Subject: Dual thyristor module for our converter range

We build heater controls, soft starters and DC drives in closed cabinets. We need an insulated power module with two thyristors in series and the midpoint brought out. Some customers link the free anode to the free cathode and use it as an AC switch. Volume is 50,000 a year.

It must fit our present heat sinks and bars. The outline is 94 × 34 mm, with two 6.4 mm holes 80 mm apart for M5 or M6 screws at 5 N m. Three M6 bar connections stand in line at 23 mm pitch, faces 29.5 mm above the sink, also at 5 N m. Screws enter up to 9 mm below those faces, and a bar may pull up with 100 N. Counted from the trigger end, they are free anode, free cathode, midpoint.

Two trigger plugs go on at that end, one on each side of the fixing screw. Each takes two 2.8 × 0.8 mm tabs, 5 mm apart and free for 8 mm; its nose is 9 × 5.5 mm. Allow 53 N on and 44 N off per tab.

Each thyristor carries 160 A average in half sine waves on 500 V, 50 Hz mains, and blocks 1600 V. With the base at 85 °C no chip may pass 125 °C. Isolation to the sink is 3000 V AC for a minute. Between bar connections we want 8 mm through air and 11 mm over the surface, and 14 mm over the surface from live metal to the base. Stores go down to −40 °C.

Spares travel by light post, so keep it under 220 g. Works cost should stay below €18.

The maker assembles power electronics. It will pay only for mould tools that open in a straight line, without side actions, and its line can't turn a unit over once the build has begun.

## Design

**What the currents and screws ask for**

A half sine of 160 A average is 160 × π/2 = 251 A rms per chip. As an AC switch the midpoint carries 251 × √2 = 355 A. For a chip with a 0.95 V threshold and 1.65 mΩ, the loss is 0.95 × 160 + 0.00165 × 251² = 256 W. From 85 to 125 °C that leaves 40 K, or 0.156 K/W from chip to base. An M5 screw at 5 N m pulls about 5 / (0.2 × 0.005) = 5 kN.

**Decisions**

1. **Soldered stacks on an insulated copper base.** Spring-pressed chips would avoid large solder joints, but need clamps and height under the bars, and more parts. The cost aim favours solder: base, substrates, chips and terminals join in one vacuum pass.

2. **Two alumina tiles, 30 × 26 × 0.38 mm.** Aluminium nitride conducts better but costs more, and on the estimate below alumina may just suffice. Over the 16 mm square under a chip, 0.38 mm adds about 0.06 K/W; 0.63 mm would add 0.04 more, or 10 K. One identical copper foil, 28 × 24 × 0.3 mm, serves all four tile faces and leaves a 1 mm bare margin.

3. **Chip A sits on the bridge.** The current must pass from chip B's cathode to chip A's anode. Landing a link on the foil between the chips would need 18 mm for the chip, 7.8 for the terminal's foot and some 5 for the link: 30.8 mm before any gaps, on a 28 mm foil. So the copper bridge ends in a 17.4 × 19 mm pad under chip A, which also spreads its heat. Its 13 × 1 mm strip humps over chip B's edge with about 1.7 mm of gel between.

4. **Molybdenum on both faces of each chip.** Copper expands about 17 ppm/K, silicon 3 and molybdenum 5. A 16 mm square, 0.5 mm thick, lies under the 18 mm chip and lifts its edge clear of the copper. A 14.5 mm one lies on top, with a corner cut away for the gate.

5. **Folded copper terminals over loose nuts.** A threaded insert fixed in plastic would put the screw's pull into the plastic. Here an M6 nut floats in a hexagon pocket under a folded lug. Tightening draws it up against the lug, so only metal is clamped. The strip is 13 × 1.2 mm. Terminal 2 steps 11 mm aside to reach chip A.

6. **Soft gel below, hard cap above.** With gel alone, a bar's 100 N would reach the solder. A 3.5 mm epoxy cap grips each riser, over about 2 × (13 + 1.2) × 3.5 = 99 mm², or 1 MPa, and two ears key it. Below, each leg loops out and back in the gel, to give to the housing's thermal growth. The end legs still push back with about 3 kN/mm, so their solder's fatigue must be worked out.

7. **Room for the gel to breathe.** About 20 cm³ of gel at 0.001/K over 165 K changes by 3.3 cm³. A dam keeps epoxy off a 35 × 21 mm well over the chips, which breathes through the middle nut's port. A baffle does the same for each of the two towers away from the tabs, which have 1.2 mm vents.

8. **Trigger loops of their own.** Each chip has a gate wire and a cathode wire that starts right over the chip, so the load's voltage drop stays out of the trigger signal. The 0.5 mm tinned wires run to four gilt brass tabs. Plastic holders on the base take the push, and the cap takes the pull.

9. **Steel bushes under the fixing screws.** Plastic would creep under 5 kN. Each bush foot has π/4 × (10.4² − 6.4²) = 53 mm², which gives 95 MPa on the copper. The bush heads hold the housing down.

10. **A 3 mm base, bowed.** It weighs about 77 g. At 5 mm it would add 51 g and take the module to 241 g, over the limit. It is convex by 0.1 mm between the screws, so that they press its middle onto the sink.

**Making it at 50,000 a year**

- **Housing and tab holders:** injection moulded in glass-filled flame-retardant PBT, with bushes and tabs as inserts. All pockets, slots and ports lie along the pull, so no side actions are needed.
- **Baseplate, terminals, bridge:** stamped copper. Terminal lugs stay upright until the housing is on. Terminals and bridge are bent to 1 mm inside radius.
- **Foils, buffers, tabs:** blanked from strip; the tabs' tips are then bevelled.
- **Tiles:** tape-cast alumina, plain rectangles used as fired.
- **Bushes:** cold headed, with no undercut.
- **Control wires:** bent with one radius throughout.
- **Gel and epoxy:** metered in from above through the nut ports.
- **Bought:** thyristor chips, M6 nuts, silicone sleeves.

**Assembly, always from above**

1. Bond the foils to the tiles in a furnace.
2. Stack base, tiles, chip B with its buffers, bridge, chip A with its buffers, and the terminals in a jig. Solder under vacuum.
3. Glue the two tab holders onto the base's pegs.
4. Lay in the sleeved wires and solder both ends.
5. Run a silicone bead round the rim and lower the housing over lugs and tabs; funnels lead them in.
6. Pour and cure the gel. Pour the epoxy through the two end ports only, and cure it.
7. Drop in the nuts, fold the lugs over them, and test.

**Check against the brief**

- Outline 94 × 34 mm, holes 6.4 mm at 80 mm, terminals at 23 mm pitch and 29.5 mm high, connection order: met.
- Screw entry 9 mm: met. The tip stops 2 mm above the cap at the end terminals.
- Tabs 2.8 × 0.8 mm at 5 mm, free for 8 mm: met, with 10 mm free. The plug pockets measure at least 9.7 × 6.1 mm.
- Torques of 5 N m, bar pull, plug forces: to be tested. Terminal 2's riser fails on paper: 100 N × 11.4 mm / 3.12 mm³ = 365 MPa, where half-hard copper yields near 250. Its strip must be thicker, unless the bar is shown to steady the lug.
- 160 A per chip and 125 °C: to be tested. At an estimated 0.13 K/W the chip averages 85 + 256 × 0.13 = 118 °C, with about 123 °C at its centre. That is a thin margin, and the swing within each 50 Hz cycle comes on top. If a transient sum passes 125 °C, the tiles must be aluminium nitride.
- 1600 V blocking: the chips are bought to this rating; to be tested in the module.
- 3000 V isolation: to be tested. At 15 kV/mm, the alumina bears about 5.7 kV.
- Between terminals: met, with 9.7 mm through air (8 asked) and 13 mm over the surface (11 asked), thanks to the 2 mm deep grooves.
- Surface path to the base: met. The recess wall alone gives over 19 mm (14 asked).
- −40 °C storage: to be tested. The gel may sink to about 12.4 mm above the sink, only 0.2 mm over terminal 2's arm. The fill level's tolerance must be set to keep it covered.
- Mass under 220 g: met, at 190 g.
- No side actions, no turning over: met.
- €18: not costed, and must be before release. Alumina, one foil blank, stamped copper and the single vacuum soldering pass serve it.

**Weak spots**

- Current densities are high: 355 / 15.6 = 23 A/mm² in terminal 1, and more in the foil beside its foot. That foil gap is only 3.1 mm long and loses less than 2 W into the cooled ceramic.
- Terminal 3 stands about 6.7 mm through air from the nearest tab. The brief sets no figure there, but asks 8 mm between bars. This stays open until the customer answers; a wall on the housing would lengthen the path.
- The package isn't hermetic, and its terminals are bare, so it belongs in a closed cabinet.

design.py (build123d, millimetres) builds the pieces and their assembly, and ends with product, the parts list, where each made piece names the folder of its shop programs. Its other words: joins: how the copies of a body hold; order: each copy with the way it comes from, and how far; stands: false if it is held, hung or bolted down; mounted: what a wall, door or bench holds; part_of: the larger machine; in_place: wound, tied or threaded where it sits; yearly: how many are made in a year; spec: the ratings, loads, sizes and flows of such a product; tools: tool points with their payload.

FILE: design.py
"""Dual thyristor module, 1600 V 160 A: terminal 3 > chip B > terminal 1 > chip A > terminal 2."""
from math import pi, radians, tan

from build123d import *


# Module 34: outline, fixing holes and terminals
LENGTH, WIDTH, HEIGHT = 94, 34, 29.5
FIXING_X, FIXING_D, TERMINAL_PITCH = 40, 6.4, 23

# Power terminals; a reach runs from the screw's axis to the back of the fold
LUG_W, LUG_T, LUG_TIP, LUG_CORNER, LUG_HOLE_L, LUG_HOLE_W = 13, 1.2, 6.8, 1.5, 7.8, 6.8
MIDDLE_REACH = 12
END_REACH = 6.9
BEND_R = 1  # inside all bends of strip
LOOP_H = 4.5  # each leg loops out and back in the gel, and gives to the housing's growth (3 kN/mm, terminal 2 0.6)
END_LOOP, END_FOOT, MIDDLE_LOOP, MIDDLE_FOOT = 8.1, 7.8, 14.8, 10.2
STEP_INSET, STEP_R = 2.3, 0.6  # terminal 2 steps aside between two bends
EAR_SPAN, EAR_H, EAR_Z = 16, 2, 15.5  # two ears key each riser into the epoxy cap
NUT_AF, NUT_T, NUT_FACE_D, NUT_CHAMFER, THREAD_D = 10, 5.2, 8.9, 30, 6  # ISO 4032 M6

# Baseplate
BASE_L, BASE_W, BASE_T, BASE_R = 92, 32, 3, 1.5  # inside the housing's skirt
BOW, FREE_BOW, BOW_L = 0.1, 0.3, 60  # convex between the screws: made to 0.3, of which soldering the tiles on takes 0.2
PEG_D, PEG_H, PEG_PITCH, PEG_PLAY = 2.5, 1, 7.5, 0.1  # half-sheared, two under each tab holder
BOW_SLOPE = BOW / (FIXING_X - BOW_L / 4)  # of the straight ends
BOW_R = BOW_L / 2 / BOW_SLOPE
BASE_Z = BASE_T + BOW  # its top, at the screws

# Housing
DRAFT, CORNER_R, TOWER_R, EDGE_R, PLAY, SKIRT_Z = 1, 1.8, 1.2, 0.4, 0.15, 0.5
DECK_H, DECK_END_SLOPE, DECK_SIDE_SLOPE = 2, 0.7, 1.4
DECK_L = 62.6
GROOVE_X, GROOVE_W, GROOVE_SLOPE = 10, 2.6, 0.2
RECESS_X, RECESS_W, RECESS_Z = 32.5, 14.8, 6
POCKET_X, TOWER_Y, POCKET_L, POCKET_W = -38.2, 11.8, 10, 6.4
VENT_X, VENT_D, SLOT_L, SLOT_W, NUT_MOUTH_AF = 40.5, 1.2, 13.6, 1.6, 12
WALL, SIDE_WALL, THIN_WALL, RECESS_WALL, INSIDE_R = 2, 2.4, 1.5, 1.1, 1
POCKET_DEPTH, POCKET_FLOOR = 6.8, 2  # the floor dips into the epoxy cap, which seals the tabs off
CORE_W, MIDDLE_CORE_L, SIDE_CORE_X, SIDE_CORE_L, CORE_DRAFT = 27, 12.5, 20.8, 16, 5
NUT_POCKET_AF, NUT_FLOAT, NUT_LEAD, NUT_LEAD_ANGLE, NUT_WINDOW = 10.3, 0.2, 0.9, 45, 5.8
SLOT_LEAD, SLOT_LEAD_H, SLOT_LEAD_ANGLE = 0.6, 1.3, 30
REBATE_PLAY, BEAD = 0.2, 0.1  # filled by the rim's adhesive: the housing stands on its bushes
PORT_D = 6.6  # under each nut: the fills go in here (epoxy at the two ends only), and a screw may enter 10.5
GEL_Z, CAP_Z = 15, 18.5  # levels of the soft and the hard fill
BAFFLE_X, BAFFLE_DIP = 33.5, 2  # keeps the epoxy out of the far towers, where the gel breathes
WELL_L, WELL_Y, WELL_DIP = 38, 8, 1  # a dam keeps the epoxy off the gel over the chips, which breathes through the middle port
LEDGE_Z = BASE_Z + BEAD
DECK_Z = HEIGHT - LUG_T
TOWER_Z = DECK_Z - DECK_H
POCKET_Z = TOWER_Z - POCKET_DEPTH
NUT_Z = DECK_Z - NUT_FLOAT - NUT_T

# Bush
BUSH_HEAD_D, BUSH_TOP, BUSH_EDGE, BUSH_MOUTH = 11.6, 6.5, 0.2, 0.5
BUSH_HEAD_T, BUSH_BODY_D = 1.5, 10.4  # its foot puts the screw's 5 kN on 53 mm2 of the base

# Substrates and chips: 0.13 K/W from junction to base, so 256 W a chip give 119 C (123 at its centre) on a base of 85 C
TILE_L, TILE_W, TILE_T, TILE_X = 30, 26, 0.38, 15.5
FOIL_L, FOIL_W, FOIL_T, FOIL_R = 28, 24, 0.3, 0.5
CHIP, CHIP_T, CHIP_X, GATE = 18, 0.4, 11, 6.2
MOAT_W, MOAT_DEPTH, MOAT_LAND, GATE_D = 0.5, 0.1, 0.3, 3
ANODE_SIDE, CATHODE_SIDE, BUFFER_T, BUFFER_CORNER = 16, 14.5, 0.5, 6  # the cathode's keeps 0.95 from the moat
FOIL_Z = BASE_Z + FOIL_T + TILE_T
STACK_Z = FOIL_Z + FOIL_T
STACK_H = 2 * BUFFER_T + CHIP_T

# Bridge: its head lies on the cathode of chip B, and chip A lies on its pad
BRIDGE_T, BRIDGE_W, HEAD_L, HEAD_CORNER, HUMP_L, HUMP_SLOPE = 1, 13, 13, 4.5, 6, 45
HEAD_X, PAD_L, PAD_W = -4.5, 17.4, 19
ANODE_A_Z = STACK_Z + BRIDGE_T
CATHODE_Z = ANODE_A_Z + STACK_H  # top of chip A's cathode buffer, and of the bridge's head

# Control tabs: flat quick-connect 2.8 x 0.8, IEC 61210. Gates (4 and 6) stand outside, cathodes (5 and 7) inside
TAB_W, TAB_T, TAB_PITCH, TAB_TIP, TAB_R, TAB_HOLE_D, TAB_HOLE_DROP = 2.8, 0.8, 5, 0.7, 0.4, 1.2, 1.8
TAB_BEVEL_L, TAB_BEVEL = 1, 10  # on both faces, to open the receptacle
TAB_Z, TAB_LEAD = 6, 0.7
HOLDER_L, HOLDER_W, HOLDER_H, HOLDER_R = 12, 4.4, 6.4, 1
WIRE_D, WIRE_R, WIRE_Z, WIRE_SINK, GATE_LAP, CATHODE_LAP = 0.5, 0.8, 10, 0.02, 2.2, 3
GATE_LANE, CATHODE_LANE, CATHODE_PICKUP = 9.5, 13.2, 5.8  # from the centre line
SLEEVE_D, LONG_SLEEVE, SHORT_SLEEVE, SLEEVE_GAP = 1, 43, 21, 1.2
TAB_L = HEIGHT - TAB_Z
GATE_TAB_X, CATHODE_TAB_X = POCKET_X - TAB_PITCH / 2, POCKET_X + TAB_PITCH / 2

SCREWS = [(x, 0) for x in (-TERMINAL_PITCH, 0, TERMINAL_PITCH)]
FIXINGS = [(-FIXING_X, 0), (FIXING_X, 0)]
POCKETS = [(POCKET_X, -TOWER_Y), (POCKET_X, TOWER_Y)]
TAB_PLACES = [(x, y) for y in (-TOWER_Y, TOWER_Y) for x in (GATE_TAB_X, CATHODE_TAB_X)]
PEGS = [(x + side * PEG_PITCH / 2, y) for x, y in POCKETS for side in (-1, 1)]
VENTS = [(VENT_X, -TOWER_Y), (VENT_X, TOWER_Y)]
ENDS = [(-LENGTH / 2, 0), (LENGTH / 2, 0)]
SIDE_CORES = [(-SIDE_CORE_X, 0), (SIDE_CORE_X, 0)]
RECESS_L = LENGTH - 2 * RECESS_X
END_SLOT_X = TERMINAL_PITCH + END_REACH - LUG_T / 2
END_SLOTS = [(-END_SLOT_X, 0), (END_SLOT_X, 0)]
SLOTS = [Rot(Z=turn) * Pos(x, 0) for turn, x in ((0, END_SLOT_X), (180, END_SLOT_X), (90, MIDDLE_REACH - LUG_T / 2))]
SLOT_MOUTHS = [slot * Pos(Z=z) for slot, z in zip(SLOTS, (NUT_Z - THIN_WALL, NUT_Z - THIN_WALL, TOWER_Z - WALL))]
ON_FLOOR = (Align.CENTER, Align.CENTER, Align.MIN)


def level(z):
    return Plane.XY.offset(z)


def downward(z):
    return Plane((0, 0, z), x_dir=(1, 0, 0), z_dir=(0, 0, -1))


def nut_hexagon(across_flats):
    return RegularPolygon(across_flats / 2, 6, major_radius=False, rotation=30)


def housing_room():
    """The hollow of the housing, above the baseplate"""
    with BuildPart() as room:
        with BuildSketch(level(BASE_T)) as plan:
            Rectangle(LENGTH - 2 * SIDE_WALL, WIDTH - 2 * SIDE_WALL)
            with Locations(ENDS):
                Rectangle(RECESS_L + 2 * RECESS_WALL, RECESS_W + 2 * RECESS_WALL, mode=Mode.SUBTRACT)
            fillet(plan.vertices(), 1.5 * INSIDE_R)
        extrude(amount=TOWER_Z - WALL - BASE_T, taper=DRAFT)
        fillet(room.edges().group_by(Axis.Z)[-1], INSIDE_R / 2)
        # Cored under the three decks
        with BuildSketch(level(TOWER_Z - WALL)):
            RectangleRounded(MIDDLE_CORE_L, CORE_W, INSIDE_R)
            with Locations(SIDE_CORES):
                RectangleRounded(SIDE_CORE_L, CORE_W, INSIDE_R)
        extrude(amount=DECK_H, taper=CORE_DRAFT)
        # Bosses round the middle slot, the tab pockets, and the nuts with the end slots
        with BuildSketch(-Plane(SLOTS[-1] * Pos(Z=DECK_Z))):
            Rectangle(SLOT_W + 2 * THIN_WALL, SLOT_L + 2 * THIN_WALL)
        extrude(amount=DECK_H + WALL, taper=DRAFT, mode=Mode.SUBTRACT)
        with BuildSketch(downward(TOWER_Z)):
            with Locations([(x - WALL / 2, y) for x, y in POCKETS]):
                Rectangle(POCKET_L + 2 * THIN_WALL + WALL, POCKET_W + 2 * WALL)
        extrude(amount=POCKET_DEPTH + POCKET_FLOOR, taper=DRAFT, mode=Mode.SUBTRACT)
        with BuildSketch(downward(DECK_Z)):
            with Locations(SCREWS):
                nut_hexagon(NUT_POCKET_AF + 2 * THIN_WALL)
        extrude(amount=DECK_Z - NUT_Z + THIN_WALL, taper=DRAFT, mode=Mode.SUBTRACT)
        with BuildSketch(downward(DECK_Z)):
            with Locations(END_SLOTS):
                Rectangle(SLOT_W + 2 * WALL, SLOT_L + 2 * THIN_WALL)
        extrude(amount=DECK_Z - NUT_Z + THIN_WALL, taper=DRAFT, mode=Mode.SUBTRACT)
        # A baffle across each far tower
        with BuildSketch(downward(TOWER_Z)):
            with Locations((BAFFLE_X, 0)):
                Rectangle(THIN_WALL, WIDTH)
        extrude(amount=TOWER_Z - GEL_Z + BAFFLE_DIP, taper=DRAFT, mode=Mode.SUBTRACT)
        # A dam round the gel's well, from the near wall; the cap passes behind it, round the riser of terminal 2
        with BuildSketch(downward(TOWER_Z)):
            with Locations((0, WIDTH / 2)):
                RectangleRounded(WELL_L, WIDTH + 2 * WELL_Y, INSIDE_R + THIN_WALL)
                RectangleRounded(WELL_L - 2 * THIN_WALL, WIDTH + 2 * (WELL_Y - THIN_WALL), INSIDE_R, mode=Mode.SUBTRACT)
            Rectangle(LENGTH, WIDTH, mode=Mode.INTERSECT)
        extrude(amount=TOWER_Z - GEL_Z + WELL_DIP, taper=DRAFT, mode=Mode.SUBTRACT)
        # Funnels that lead the tabs into their pockets
        for x, y in TAB_PLACES:
            for z, lead in ((POCKET_Z - POCKET_FLOOR, TAB_LEAD), (POCKET_Z, 0)):
                with BuildSketch(Plane((x, y, z))):
                    Rectangle(TAB_T + 2 * (PLAY + lead), TAB_W + 2 * (PLAY + lead))
            loft()
    return room.part


def make_housing():
    half_top = WIDTH / 2 - (TOWER_Z - SKIRT_Z) * tan(radians(DRAFT))
    inner, outer = GROOVE_X - GROOVE_W / 2, GROOVE_X + GROOVE_W / 2
    # The middle, with three sloping decks parted by the creepage grooves
    with BuildPart() as decks:
        with BuildSketch(Plane.YZ):
            Polygon((0, SKIRT_Z), (WIDTH / 2, SKIRT_Z), (half_top, TOWER_Z), (half_top - DECK_SIDE_SLOPE, DECK_Z), (0, DECK_Z), align=None)
            mirror(about=Plane.YZ)
        extrude(amount=DECK_L / 2, both=True)
        with BuildSketch(Plane.XZ):
            Polygon((0, 0), (DECK_L / 2 + DECK_END_SLOPE, 0), (DECK_L / 2, TOWER_Z), (DECK_L / 2 - DECK_END_SLOPE, DECK_Z),
                    (outer + GROOVE_SLOPE, DECK_Z), (outer, TOWER_Z), (inner, TOWER_Z), (inner - GROOVE_SLOPE, DECK_Z),
                    (0, DECK_Z), align=None)
            mirror(about=Plane.YZ)
        extrude(amount=WIDTH, both=True, mode=Mode.INTERSECT)
    with BuildPart() as housing:
        with BuildSketch(level(SKIRT_Z)):
            RectangleRounded(LENGTH, WIDTH, CORNER_R)
        extrude(amount=TOWER_Z - SKIRT_Z, taper=DRAFT)
        # A screw recess between two towers at each end
        with BuildSketch(downward(TOWER_Z)):
            with Locations(ENDS):
                RectangleRounded(RECESS_L, RECESS_W, CORNER_R)
        extrude(amount=TOWER_Z - RECESS_Z, taper=DRAFT, mode=Mode.SUBTRACT)
        fillet([e for e in housing.edges() if e.bounding_box().size.Z > 1
                and abs(e.center().X) > FIXING_X and abs(e.center().Y) < TOWER_Y], TOWER_R)
        fillet(housing.edges().group_by(Axis.Z)[-1], EDGE_R)
        add(decks)
        add(housing_room(), mode=Mode.SUBTRACT)
        # Rebate for the baseplate
        with BuildSketch(level(SKIRT_Z)):
            RectangleRounded(BASE_L + 2 * REBATE_PLAY, BASE_W + 2 * REBATE_PLAY, BASE_R)
        extrude(amount=LEDGE_Z - SKIRT_Z, taper=DRAFT, mode=Mode.SUBTRACT)
        # Moulded round the two bushes
        with Locations(level(RECESS_Z)), Locations(FIXINGS):
            CounterBoreHole(BUSH_BODY_D / 2, BUSH_HEAD_D / 2, RECESS_Z - BUSH_TOP + BUSH_HEAD_T, RECESS_Z)
        # The far towers breathe through these
        with Locations(level(TOWER_Z)), Locations(VENTS):
            Hole(VENT_D / 2, WALL)
        with BuildSketch(downward(TOWER_Z)):
            with Locations(POCKETS):
                Rectangle(POCKET_L, POCKET_W)
        extrude(amount=TOWER_Z - POCKET_Z, taper=DRAFT, mode=Mode.SUBTRACT)
        # Nut pockets with a lead-in and a port; at the ends five walls hold the nut, and the sixth side opens into the slot
        for across_flats, depth, taper in ((NUT_POCKET_AF, DECK_Z - NUT_Z, DRAFT / 2), (NUT_MOUTH_AF, NUT_LEAD, NUT_LEAD_ANGLE)):
            with BuildSketch(downward(DECK_Z)):
                with Locations(SCREWS):
                    nut_hexagon(across_flats)
            extrude(amount=depth, taper=taper, mode=Mode.SUBTRACT)
        with BuildSketch(downward(DECK_Z)):
            with Locations((LUG_T / 2 - END_SLOT_X, 0), (END_SLOT_X - LUG_T / 2, 0)):
                Rectangle(SLOT_W, NUT_WINDOW)
        extrude(amount=DECK_Z - NUT_Z, taper=DRAFT / 2, mode=Mode.SUBTRACT)
        with BuildSketch(downward(NUT_Z)):
            with Locations(SCREWS):
                Circle(PORT_D / 2)
        extrude(amount=THIN_WALL, taper=DRAFT, mode=Mode.SUBTRACT)
        # Slots for the three terminals, bevelled where the lugs fold, with funnels that find the upright lugs
        slots = [slot * Pos(Z=DECK_Z) for slot in SLOTS]
        with BuildSketch(*[-Plane(slot) for slot in slots]):
            Rectangle(SLOT_W, SLOT_L)
        extrude(amount=DECK_Z - NUT_Z + THIN_WALL, taper=DRAFT / 2, mode=Mode.SUBTRACT)
        with Locations(slots), Locations((-SLOT_W / 2, 0)):
            Box(LUG_T, SLOT_L - PLAY, LUG_T, rotation=(0, 45, 0), mode=Mode.SUBTRACT)
        with BuildSketch(*SLOT_MOUTHS):
            Rectangle(SLOT_W + 2 * SLOT_LEAD, SLOT_L + 2 * SLOT_LEAD)
        extrude(amount=SLOT_LEAD_H, taper=SLOT_LEAD_ANGLE, mode=Mode.SUBTRACT)
    return housing.part


def strip(path, thickness, width, radius=BEND_R):
    """Strip bent along a centre line of (x, z) corners."""
    with BuildPart() as bent:
        with BuildSketch(Plane.XZ):
            with BuildLine():
                FilletPolyline(*path, radius=radius + thickness / 2)
            trace(line_width=thickness)
        extrude(amount=width / 2, both=True)
    return bent.part


def make_baseplate():
    """Bowed under the tiles, so that the two screws press its middle onto the sink."""
    path = [(x, BASE_Z - BASE_T / 2 + (abs(x) - FIXING_X) * BOW_SLOPE) for x in (-LENGTH / 2, 0, LENGTH / 2)]
    with BuildPart() as base:
        add(strip(path, BASE_T, WIDTH, BOW_R))
        with BuildSketch():
            RectangleRounded(BASE_L, BASE_W, BASE_R)
            with Locations(FIXINGS):
                Circle(FIXING_D / 2, mode=Mode.SUBTRACT)
        extrude(amount=2 * BASE_T, mode=Mode.INTERSECT)
        with Locations(level(BOW + PEG_H)), Locations(PEGS):
            Cylinder(PEG_D / 2, BASE_T, align=ON_FLOOR)
            Cylinder(PEG_D / 2, 2 * PEG_H, align=(Align.CENTER, Align.CENTER, Align.MAX), mode=Mode.SUBTRACT)
    return base.part


def bush_outside():
    """Radius and height along the bush, from the foot's rim to the mouth."""
    under_head = BUSH_TOP - BUSH_HEAD_T
    return [(BUSH_BODY_D / 2, BASE_Z), (BUSH_BODY_D / 2, under_head), (BUSH_HEAD_D / 2, under_head),
            (BUSH_HEAD_D / 2, BUSH_TOP - BUSH_EDGE), (BUSH_HEAD_D / 2 - BUSH_EDGE, BUSH_TOP),
            (FIXING_D / 2 + BUSH_MOUTH, BUSH_TOP), (FIXING_D / 2, BUSH_TOP - BUSH_MOUTH)]


def make_bush():
    """Its foot carries the fixing screw's load to the base, and its head holds the housing down."""
    with BuildPart() as bush:
        with BuildSketch(Plane.XZ):
            Polygon((FIXING_D / 2, BASE_Z), *bush_outside(), align=None)
        revolve()
    return bush.part


def make_tile():
    with BuildPart() as tile:
        Box(TILE_L, TILE_W, TILE_T, align=ON_FLOOR)
    return tile.part


def rectangle(length, width):
    return [(-length / 2, -width / 2), (length / 2, -width / 2), (length / 2, width / 2), (-length / 2, width / 2)]


def plate(outline, thickness):
    """A flat blank with rounded corners."""
    with BuildPart() as blank:
        with BuildSketch() as plan:
            Polygon(*outline, align=None)
            fillet(plan.vertices(), FOIL_R)
        extrude(amount=thickness)
    return blank.part


FOIL = rectangle(FOIL_L, FOIL_W)
ANODE_BUFFER = rectangle(ANODE_SIDE, ANODE_SIDE)
CATHODE_BUFFER = [(-CATHODE_SIDE / 2, BUFFER_CORNER - CATHODE_SIDE / 2), (BUFFER_CORNER - CATHODE_SIDE / 2, -CATHODE_SIDE / 2),
                  *rectangle(CATHODE_SIDE, CATHODE_SIDE)[1:]]


def make_full_foil():
    """Both faces of both tiles."""
    return plate(FOIL, FOIL_T)


def make_anode_buffer():
    """Keeps copper's expansion off the silicon, and lifts the chip's edge clear of it."""
    return plate(ANODE_BUFFER, BUFFER_T)


def make_cathode_buffer():
    """The cut corner leaves the gate free."""
    return plate(CATHODE_BUFFER, BUFFER_T)


def make_chip():
    """Anode below; above, the cathode and a corner gate."""
    with BuildPart() as chip:
        Box(CHIP, CHIP, CHIP_T, align=ON_FLOOR)
        with BuildSketch(level(CHIP_T)):
            RectangleRounded(CHIP - 2 * MOAT_LAND, CHIP - 2 * MOAT_LAND, 2 * MOAT_W)
            RectangleRounded(CHIP - 2 * (MOAT_LAND + MOAT_W), CHIP - 2 * (MOAT_LAND + MOAT_W), MOAT_W, mode=Mode.SUBTRACT)
            with Locations((-GATE, -GATE)):
                Circle(GATE_D / 2 + MOAT_W)
                Circle(GATE_D / 2, mode=Mode.SUBTRACT)
        extrude(amount=-MOAT_DEPTH, mode=Mode.SUBTRACT)
    return chip.part


def bridge_path():
    """Head, a hump over the edge of chip B, and the pad."""
    rate = tan(radians(HUMP_SLOPE))
    apex = (HUMP_L - STACK_H / rate) / 2
    corners = [(HEAD_X - HEAD_L, STACK_H), (HEAD_X, STACK_H), (HEAD_X + apex, STACK_H + apex * rate),
               (HEAD_X + HUMP_L, 0), (CHIP_X + PAD_L / 2, 0)]
    return [(x, z + BRIDGE_T / 2) for x, z in corners]


def make_bridge():
    """The pad spreads the heat of chip A, and carries the current to the foot of terminal 1."""
    with BuildPart() as bridge:
        add(strip(bridge_path(), BRIDGE_T, BRIDGE_W))
        chamfer(bridge.edges().filter_by(Axis.Z).group_by(Axis.X)[0], HEAD_CORNER)
        with BuildSketch(), Locations((CHIP_X, 0)):
            RectangleRounded(PAD_L, PAD_W, FOIL_R)
        extrude(amount=BRIDGE_T)
    return bridge.part


END_LEG = END_REACH, END_LOOP, END_FOOT, STACK_Z
MIDDLE_LEG = MIDDLE_REACH, MIDDLE_LOOP, MIDDLE_FOOT, CATHODE_Z


def terminal_path(reach, loop, foot, seat, folded):
    """Foot, back, arm, riser and lug. The lug stands upright until the cap has set."""
    x, low, top = reach - LUG_T / 2, seat + LUG_T / 2, HEIGHT - LUG_T / 2
    leg = [(x - loop + foot, low), (x - loop, low), (x - loop, low + LOOP_H), (x, low + LOOP_H)]
    if folded:
        return [*leg, (x, top), (-LUG_TIP, top)]
    return [*leg, (x, top + x + LUG_TIP - (2 - pi / 2) * (BEND_R + LUG_T / 2))]


def terminal(path):
    """The strip with its ears, its hole and its clipped corners."""
    tip, along = Vector(path[-1][0], 0, path[-1][1]), Vector(path[-2][0] - path[-1][0], 0, path[-2][1] - path[-1][1])
    with BuildPart() as part:
        add(strip(path, LUG_T, LUG_W))
        with BuildSketch(Plane.YZ.offset(max(path)[0])) as ears, Locations((0, EAR_Z)):
            Rectangle(LUG_W, 2 * EAR_H)
            Rectangle(EAR_SPAN, EAR_H)
            fillet(ears.vertices().sort_by(Axis.Y)[2:-2], STEP_R)
        extrude(amount=LUG_T / 2, both=True)
        with BuildSketch(Plane(tip, x_dir=along, z_dir=along.cross(Vector(0, 1)))):
            with Locations((LUG_TIP, 0)):
                SlotOverall(LUG_HOLE_L, LUG_HOLE_W)
            with Locations((0, -LUG_W / 2), (0, LUG_W / 2)):
                RegularPolygon(LUG_CORNER, 4)
        extrude(amount=LUG_T, both=True, mode=Mode.SUBTRACT)
    return part.part


def make_end_terminal(folded=True):
    return terminal(terminal_path(*END_LEG, folded))


def make_middle_terminal(folded=True):
    """Its foot lies on the cathode of chip A; the arm steps aside to the riser."""
    foot, heel, (back, z), (front, _), *lug = terminal_path(*MIDDLE_LEG, folded)
    near, far = back + STEP_INSET, front - STEP_INSET
    with BuildPart() as middle:
        add(terminal([(near, z), (front, z), *lug]))
        with Locations((0, -CHIP_X)):
            add(strip([foot, heel, (back, z), (far, z)], LUG_T, LUG_W))
        steps = middle.edges().filter_by(Axis.Z).filter_by_position(Axis.X, near - STEP_R / 2, far + STEP_R / 2)
        fillet(steps.filter_by_position(Axis.Z, z - LUG_T, z + LUG_T), STEP_R)
    return middle.part


TAB_OUTLINE = [(-TAB_W / 2, 0), (TAB_W / 2, 0), (TAB_W / 2, TAB_L - TAB_TIP), (TAB_W / 2 - TAB_TIP, TAB_L),
               (TAB_TIP - TAB_W / 2, TAB_L), (-TAB_W / 2, TAB_L - TAB_TIP)]
TAB_HOLES = [(0, TAB_L - TAB_HOLE_DROP), (0, (GEL_Z + CAP_Z) / 2 - TAB_Z)]
TAB_BEVEL_DEPTH = TAB_BEVEL_L * tan(radians(TAB_BEVEL))


def make_tab():
    """One hole takes the receptacle's detent; the other keys into the cap, against the plug's pull."""
    with BuildPart() as tab:
        with BuildSketch() as blank:
            Polygon(*TAB_OUTLINE, align=None)
            fillet(blank.vertices(), TAB_R)
            with Locations(TAB_HOLES):
                Circle(TAB_HOLE_D / 2, mode=Mode.SUBTRACT)
        extrude(amount=TAB_T / 2, both=True)
        with BuildSketch(Plane.YZ):
            Polygon((TAB_L - TAB_BEVEL_L, TAB_T / 2), (TAB_L, TAB_T / 2 - TAB_BEVEL_DEPTH), (TAB_L, TAB_T / 2), align=None)
            mirror(about=Plane.XZ)
        extrude(amount=TAB_W, both=True, mode=Mode.SUBTRACT)
    return tab.part


def make_holder():
    """Moulded round a pair of tabs, which it insulates from the base; its slot sits on two pegs."""
    with BuildPart() as holder:
        with BuildSketch():
            RectangleRounded(HOLDER_L, HOLDER_W, HOLDER_R)
        extrude(amount=HOLDER_H, taper=DRAFT)
        with BuildSketch():
            SlotCenterToCenter(PEG_PITCH, PEG_D + 2 * PEG_PLAY)
        extrude(amount=1.2 * PEG_H, taper=DRAFT, mode=Mode.SUBTRACT)
        with Locations((0, 0, TAB_Z - BASE_Z)), GridLocations(TAB_PITCH, 0, 2, 1):
            Box(TAB_T, TAB_W, HOLDER_H, align=ON_FLOOR, mode=Mode.SUBTRACT)
    return holder.part


def wire_path(x, y, z, lap, lane, tab_x):
    """A flat soldered lap, up, out to its lane, along the wall, and across the face of its tab, where it is lapped again."""
    side = 1 if y > 0 else -1
    z, rise_x, face_x = z + WIRE_D / 2 - WIRE_SINK, x + lap / 2 + WIRE_R, tab_x + (TAB_T + WIRE_D) / 2 - WIRE_SINK
    end = TOWER_Y + (TAB_W - WIRE_D) / 2 * (1 if lane < TOWER_Y else -1)
    return [(x - lap / 2, y, z), (rise_x, y, z), (rise_x, y, WIRE_Z), (rise_x, side * lane, WIRE_Z),
            (face_x, side * lane, WIRE_Z), (face_x, side * end, WIRE_Z)]


# Soft, thin wire: it yields long before its laps are strained
GATE_WIRE_A = wire_path(CHIP_X - GATE, -GATE, CATHODE_Z - BUFFER_T, GATE_LAP, GATE_LANE, GATE_TAB_X)
GATE_WIRE_B = wire_path(-CHIP_X - GATE, GATE, STACK_Z + STACK_H - BUFFER_T, GATE_LAP, GATE_LANE, GATE_TAB_X)
CATHODE_WIRE_A = wire_path(CHIP_X, -CATHODE_PICKUP, CATHODE_Z, CATHODE_LAP, CATHODE_LANE, CATHODE_TAB_X)
CATHODE_WIRE_B = wire_path(-CHIP_X, CATHODE_PICKUP, CATHODE_Z, CATHODE_LAP, CATHODE_LANE, CATHODE_TAB_X)


def wire(path):
    with BuildPart() as lead:
        with BuildLine():
            FilletPolyline(*path, radius=WIRE_R)
        with BuildSketch(Plane(path[0], z_dir=Vector(path[1]) - path[0])):
            Circle(WIRE_D / 2)
        sweep()
    return lead.part


def make_gate_wire_a():
    return wire(GATE_WIRE_A)


def make_gate_wire_b():
    return wire(GATE_WIRE_B)


def make_cathode_wire_a():
    return wire(CATHODE_WIRE_A)


def make_cathode_wire_b():
    return wire(CATHODE_WIRE_B)


def sleeve(length):
    with BuildPart() as tube:
        with BuildSketch(Plane.YZ):
            Circle(SLEEVE_D / 2)
            Circle(WIRE_D / 2, mode=Mode.SUBTRACT)
        extrude(amount=length)
    return tube.part


def make_long_sleeve():
    return sleeve(LONG_SLEEVE)


def make_short_sleeve():
    return sleeve(SHORT_SLEEVE)


def make_nut():
    drop = (NUT_AF - NUT_FACE_D / 2) * tan(radians(NUT_CHAMFER))
    with BuildPart() as nut:
        with BuildSketch():
            RegularPolygon(NUT_AF / 2, 6, major_radius=False)
        extrude(amount=NUT_T)
        with BuildSketch(Plane.XZ):
            Polygon((THREAD_D / 2, 0), (NUT_FACE_D / 2, 0), (NUT_AF, drop), (NUT_AF, NUT_T),
                    (THREAD_D / 2, NUT_T), align=None)
        revolve(mode=Mode.INTERSECT)
        mirror(about=level(NUT_T / 2), mode=Mode.INTERSECT)
    return nut.part


# Places of all that lies in the fills
TILES = [Pos(x, 0, BASE_Z + FOIL_T) for x in (TILE_X, -TILE_X)]
FOILS = [Pos(x, 0, z) for x in (TILE_X, -TILE_X) for z in (BASE_Z, FOIL_Z)]
SITES = [Pos(CHIP_X, 0, ANODE_A_Z), Pos(-CHIP_X, 0, STACK_Z) * Rot(Z=-90)]
ANODE_BUFFERS, CHIPS, CATHODE_BUFFERS = [[site * Pos(Z=z) for site in SITES] for z in (0, BUFFER_T, BUFFER_T + CHIP_T)]
BRIDGE_AT = Pos(Z=STACK_Z)
END_TERMINALS = [Rot(Z=turn) * Pos(TERMINAL_PITCH, 0) for turn in (0, 180)]
MIDDLE_TERMINAL_AT = Rot(Z=90)
HOLDERS = [Pos(x, y, BASE_Z) for x, y in POCKETS]
TABS = [Pos(x, y, TAB_Z) * Plane.YZ.location for x, y in TAB_PLACES]
LONG_SLEEVES, SHORT_SLEEVES = [[Pos(path[-2]) * Pos(SLEEVE_GAP, 0) for path in pair]
                               for pair in ((GATE_WIRE_A, CATHODE_WIRE_A), (GATE_WIRE_B, CATHODE_WIRE_B))]
RISERS = [(make_end_terminal, END_TERMINALS), (make_middle_terminal, [MIDDLE_TERMINAL_AT]), (make_tab, TABS)]


def fill(bottom, top, bedded):
    """What is poured into the housing between two levels, round the bedded pieces."""
    with BuildPart() as poured:
        add(housing_room())
        with Locations(level(bottom)):
            Box(LENGTH, WIDTH, top - bottom, align=ON_FLOOR, mode=Mode.INTERSECT)
        for make, places in bedded:
            add([place * make() for place in places], mode=Mode.SUBTRACT)
    return poured.solids().sort_by(SortBy.VOLUME)[-1]


def make_gel():
    """Insulates the chips, the tiles' edges and the wires, and leaves the terminals' loops free to give"""
    wires = [(make, [Location()]) for make in (make_gate_wire_a, make_gate_wire_b, make_cathode_wire_a, make_cathode_wire_b)]
    return fill(BASE_Z, GEL_Z, [*RISERS, (make_holder, HOLDERS), (make_tile, TILES), (make_full_foil, FOILS), (make_bridge, [BRIDGE_AT]),
                                (make_anode_buffer, ANODE_BUFFERS), (make_chip, CHIPS), (make_cathode_buffer, CATHODE_BUFFERS),
                                (make_long_sleeve, LONG_SLEEVES), (make_short_sleeve, SHORT_SLEEVES), *wires])


def make_epoxy_cap():
    """Filled epoxy, cast on the warm gel round the well: it seals and anchors terminals and tabs in the housing"""
    return fill(GEL_Z, CAP_Z, RISERS)


if __name__ == "__main__":
    assembly = Compound(children=[
        Location() * make_baseplate(),  # Baseplate-1
        *[place * make_tile() for place in TILES],  # Ceramic tile
        *[place * make_full_foil() for place in FOILS],  # Full foil
        *[place * make_anode_buffer() for place in ANODE_BUFFERS],  # Anode buffer
        *[place * make_chip() for place in CHIPS],  # Thyristor chip
        *[place * make_cathode_buffer() for place in CATHODE_BUFFERS],  # Cathode buffer
        BRIDGE_AT * make_bridge(),  # Bridge-1
        *[place * make_end_terminal() for place in END_TERMINALS],  # End terminal
        MIDDLE_TERMINAL_AT * make_middle_terminal(),  # Middle terminal-1
        *[place * make_holder() for place in HOLDERS],  # Tab holder
        *[place * make_tab() for place in TABS],  # Control tab
        Location() * make_gate_wire_a(),  # Gate wire A-1
        Location() * make_gate_wire_b(),  # Gate wire B-1
        Location() * make_cathode_wire_a(),  # Cathode wire A-1
        Location() * make_cathode_wire_b(),  # Cathode wire B-1
        *[place * make_long_sleeve() for place in LONG_SLEEVES],  # Long sleeve
        *[place * make_short_sleeve() for place in SHORT_SLEEVES],  # Short sleeve
        Location() * make_housing(),  # Housing-1
        *[Pos(x, y) * make_bush() for x, y in FIXINGS],  # Bush
        Location() * make_gel(),  # Gel-1
        Location() * make_epoxy_cap(),  # Epoxy cap-1
        *[Pos(x, y, NUT_Z) * Rot(Z=30) * make_nut() for x, y in SCREWS],  # Nut
    ])


def made(name, material, finish, **more):
    return {name: {"folder": name.lower().replace(" ", "_"), "material": material, "finish": finish, **more}}


def sleeving(length):
    return {"bought": f"silicone sleeving {WIRE_D} x {SLEEVE_D}, {length} long", "material": "silicone", "finish": "yellow plastic"}


def chain(join, *copies):
    """Joins each copy to the next."""
    return [[a, b, join] for a, b in zip(copies, copies[1:])]


def down(*copies, travel=30):
    return {"put": list(copies), "from": [0, 0, 1], "travel": travel}


TAB_COPIES = [f"Control tab-{n}" for n in (1, 2, 3, 4)]
TERMINAL_COPIES = ["End terminal-1", "Middle terminal-1", "End terminal-2"]
LEADS = {"Gate wire A": "Long sleeve-1", "Cathode wire A": "Long sleeve-2", "Gate wire B": "Short sleeve-1", "Cathode wire B": "Short sleeve-2"}
product = {
    "name": "Dual thyristor power module 1600 V 160 A",
    "yearly": 50000,
    "part_of": "thyristor converter in a closed cabinet",
    "pieces": {
        **made("Housing", "PBT-GF30 V0", "white plastic"),
        **made("Baseplate", "copper OFHC", "nickel"),  # half-hard C1020
        **made("Bush", "cold-heading steel C10C", "nickel"),
        **made("Ceramic tile", "ceramic Al2O3", "white ceramic"),
        **made("Full foil", "copper ETP", "copper"),
        **made("Anode buffer", "molybdenum", "nickel"),
        **made("Cathode buffer", "molybdenum", "nickel"),
        **made("Bridge", "copper ETP", "copper"),
        **made("End terminal", "copper ETP", "nickel", set=True),  # all three half-hard, with ductile nickel
        **made("Middle terminal", "copper ETP", "nickel", set=True),
        **made("Tab holder", "PBT-GF30 V0", "white plastic"),
        **made("Control tab", "brass C260", "gold"),
        **made("Gate wire A", "copper ETP", "tin"),
        **made("Gate wire B", "copper ETP", "tin"),
        **made("Cathode wire A", "copper ETP", "tin"),
        **made("Cathode wire B", "copper ETP", "tin"),
        **made("Gel", "silicone gel", "clear"),
        **made("Epoxy cap", "cast epoxy", "black plastic"),
        "Thyristor chip": {"bought": "thyristor chip 18 x 18 x 0.4, corner gate, 1600 V 160 A, 256 W loss",
                           "material": "crystal silicon", "finish": "silver", "grams": 0.3},
        "Long sleeve": sleeving(LONG_SLEEVE),
        "Short sleeve": sleeving(SHORT_SLEEVE),
        "Nut": {"bought": "ISO4032 M6", "finish": "zinc steel"},
    },
    "joins": [
        *chain("braze", "Full foil-1", "Ceramic tile-1", "Full foil-2"),
        *chain("braze", "Full foil-3", "Ceramic tile-2", "Full foil-4"),
        # Base, substrates, chips, bridge and terminals are stacked in a graphite jig, and soldered at once under vacuum
        *chain("solder", "Full foil-1", "Baseplate-1", "Full foil-3"),
        # The load's path, from terminal 3 through both chips to terminal 2, and the midpoint
        *chain("solder", "End terminal-2", "Full foil-4", "Anode buffer-2", "Thyristor chip-2", "Cathode buffer-2", "Bridge-1",
               "Anode buffer-1", "Thyristor chip-1", "Cathode buffer-1", "Middle terminal-1"),
        *chain("solder", "Bridge-1", "Full foil-2", "End terminal-1"),
        # The trigger loops
        *chain("solder", "Control tab-1", "Gate wire A-1", "Thyristor chip-1"),
        *chain("solder", "Control tab-2", "Cathode wire A-1", "Cathode buffer-1"),
        *chain("solder", "Control tab-3", "Gate wire B-1", "Thyristor chip-2"),
        *chain("solder", "Control tab-4", "Cathode wire B-1", "Bridge-1"),
        *[[f"Tab holder-{n // 2 + 1}", tab, "overmould"] for n, tab in enumerate(TAB_COPIES)],
        *chain("glue", "Tab holder-1", "Baseplate-1", "Tab holder-2"),
        # A silicone bead seals the rim; the fixing screws clamp the housing's bushes to the base
        ["Housing-1", "Baseplate-1", "glue"],
        ["Housing-1", "Bush-1", "overmould"], ["Housing-1", "Bush-2", "overmould"],
        # The fills cure onto all that they wet
        ["Gel-1", "Housing-1", "glue"],
        *[["Epoxy cap-1", copy, "glue"] for copy in ("Housing-1", *TERMINAL_COPIES, *TAB_COPIES)],
    ],
    "order": [
        {"group": "substrate A", "steps": [{"put": ["Full foil-1"]}, down("Ceramic tile-1"), down("Full foil-2")]},
        {"group": "substrate B", "steps": [{"put": ["Full foil-3"]}, down("Ceramic tile-2"), down("Full foil-4")]},
        # Holders and housing leave their moulds with tabs and bushes in them
        {"group": "tabs A", "steps": [{"put": ["Tab holder-1"]}, down("Control tab-1", "Control tab-2")]},
        {"group": "tabs B", "steps": [{"put": ["Tab holder-2"]}, down("Control tab-3", "Control tab-4")]},
        {"group": "case", "steps": [{"put": ["Housing-1"]}, down("Bush-1", "Bush-2")]},
        *[{"group": name, "steps": [{"put": [f"{name}-1"]}, {"put": [tube], "in_place": "threaded"}]} for name, tube in LEADS.items()],
        {"put": ["Baseplate-1"]},
        down("@substrate A"), down("@substrate B"),
        down("Anode buffer-2"), down("Thyristor chip-2"), down("Cathode buffer-2"), down("Bridge-1"),
        down("Anode buffer-1"), down("Thyristor chip-1"), down("Cathode buffer-1"),
        down(*TERMINAL_COPIES),
        down("@tabs A"), down("@tabs B"),
        *[down(f"@{name}", travel=45) for name in LEADS],
        down("@case", travel=50),
        {"put": ["Gel-1"], "in_place": "poured"},
        {"put": ["Epoxy cap-1"], "in_place": "poured"},
        down("Nut-1", "Nut-2", "Nut-3"),  # then the lugs are folded over them
    ],
    "stands": False, "mounted": ["Baseplate-1"],
    "spec": {
        "size": [LENGTH, WIDTH, HEIGHT], "grams": 190,
        # Blocking volts (for mains to 500 V), mean amps a chip, and the peak of a 10 ms surge
        # Fast fuse, snubber and finger guard belong to the cabinet; the fixing screws earth the base
        # The loss is 256 W in each chip and 21 W in the copper
        "volts": 1600, "amps": 160, "hz": 50, "ka": 3.2, "watts_lost": 533, "cooling": "baseplate on a heat sink", "ip": 0,
        "celsius": [-40, 125],  # storage and junction range; the base stays under 85 at full load
        "mates": [["Baseplate-1", "module 34"], ["Nut-1", "M6"], ["Nut-2", "M6"], ["Nut-3", "M6"],
                  *[[tab, "quick-connect tab 2.8 x 0.8"] for tab in TAB_COPIES]],
        # An M5 fixing screw at 5 N m, a trigger plug pushed on and pulled off, and the pull of a bolted bar
        "loads": [{"on": "Bush-1", "newtons": 5000, "way": [0, 0, -1]},
                  {"on": "Control tab-1", "newtons": 53, "way": [0, 0, -1]}, {"on": "Control tab-3", "newtons": 44, "way": [0, 0, 1]},
                  *[{"on": copy, "newtons": 100, "way": [0, 0, 1]} for copy in TERMINAL_COPIES[:2]]],
        "swap": {"pull": [0, 0, 1], "grip": "Housing-1", "release": "two plugs, three terminal screws and two fixing screws", "live": False, "tools": True},
    },
}
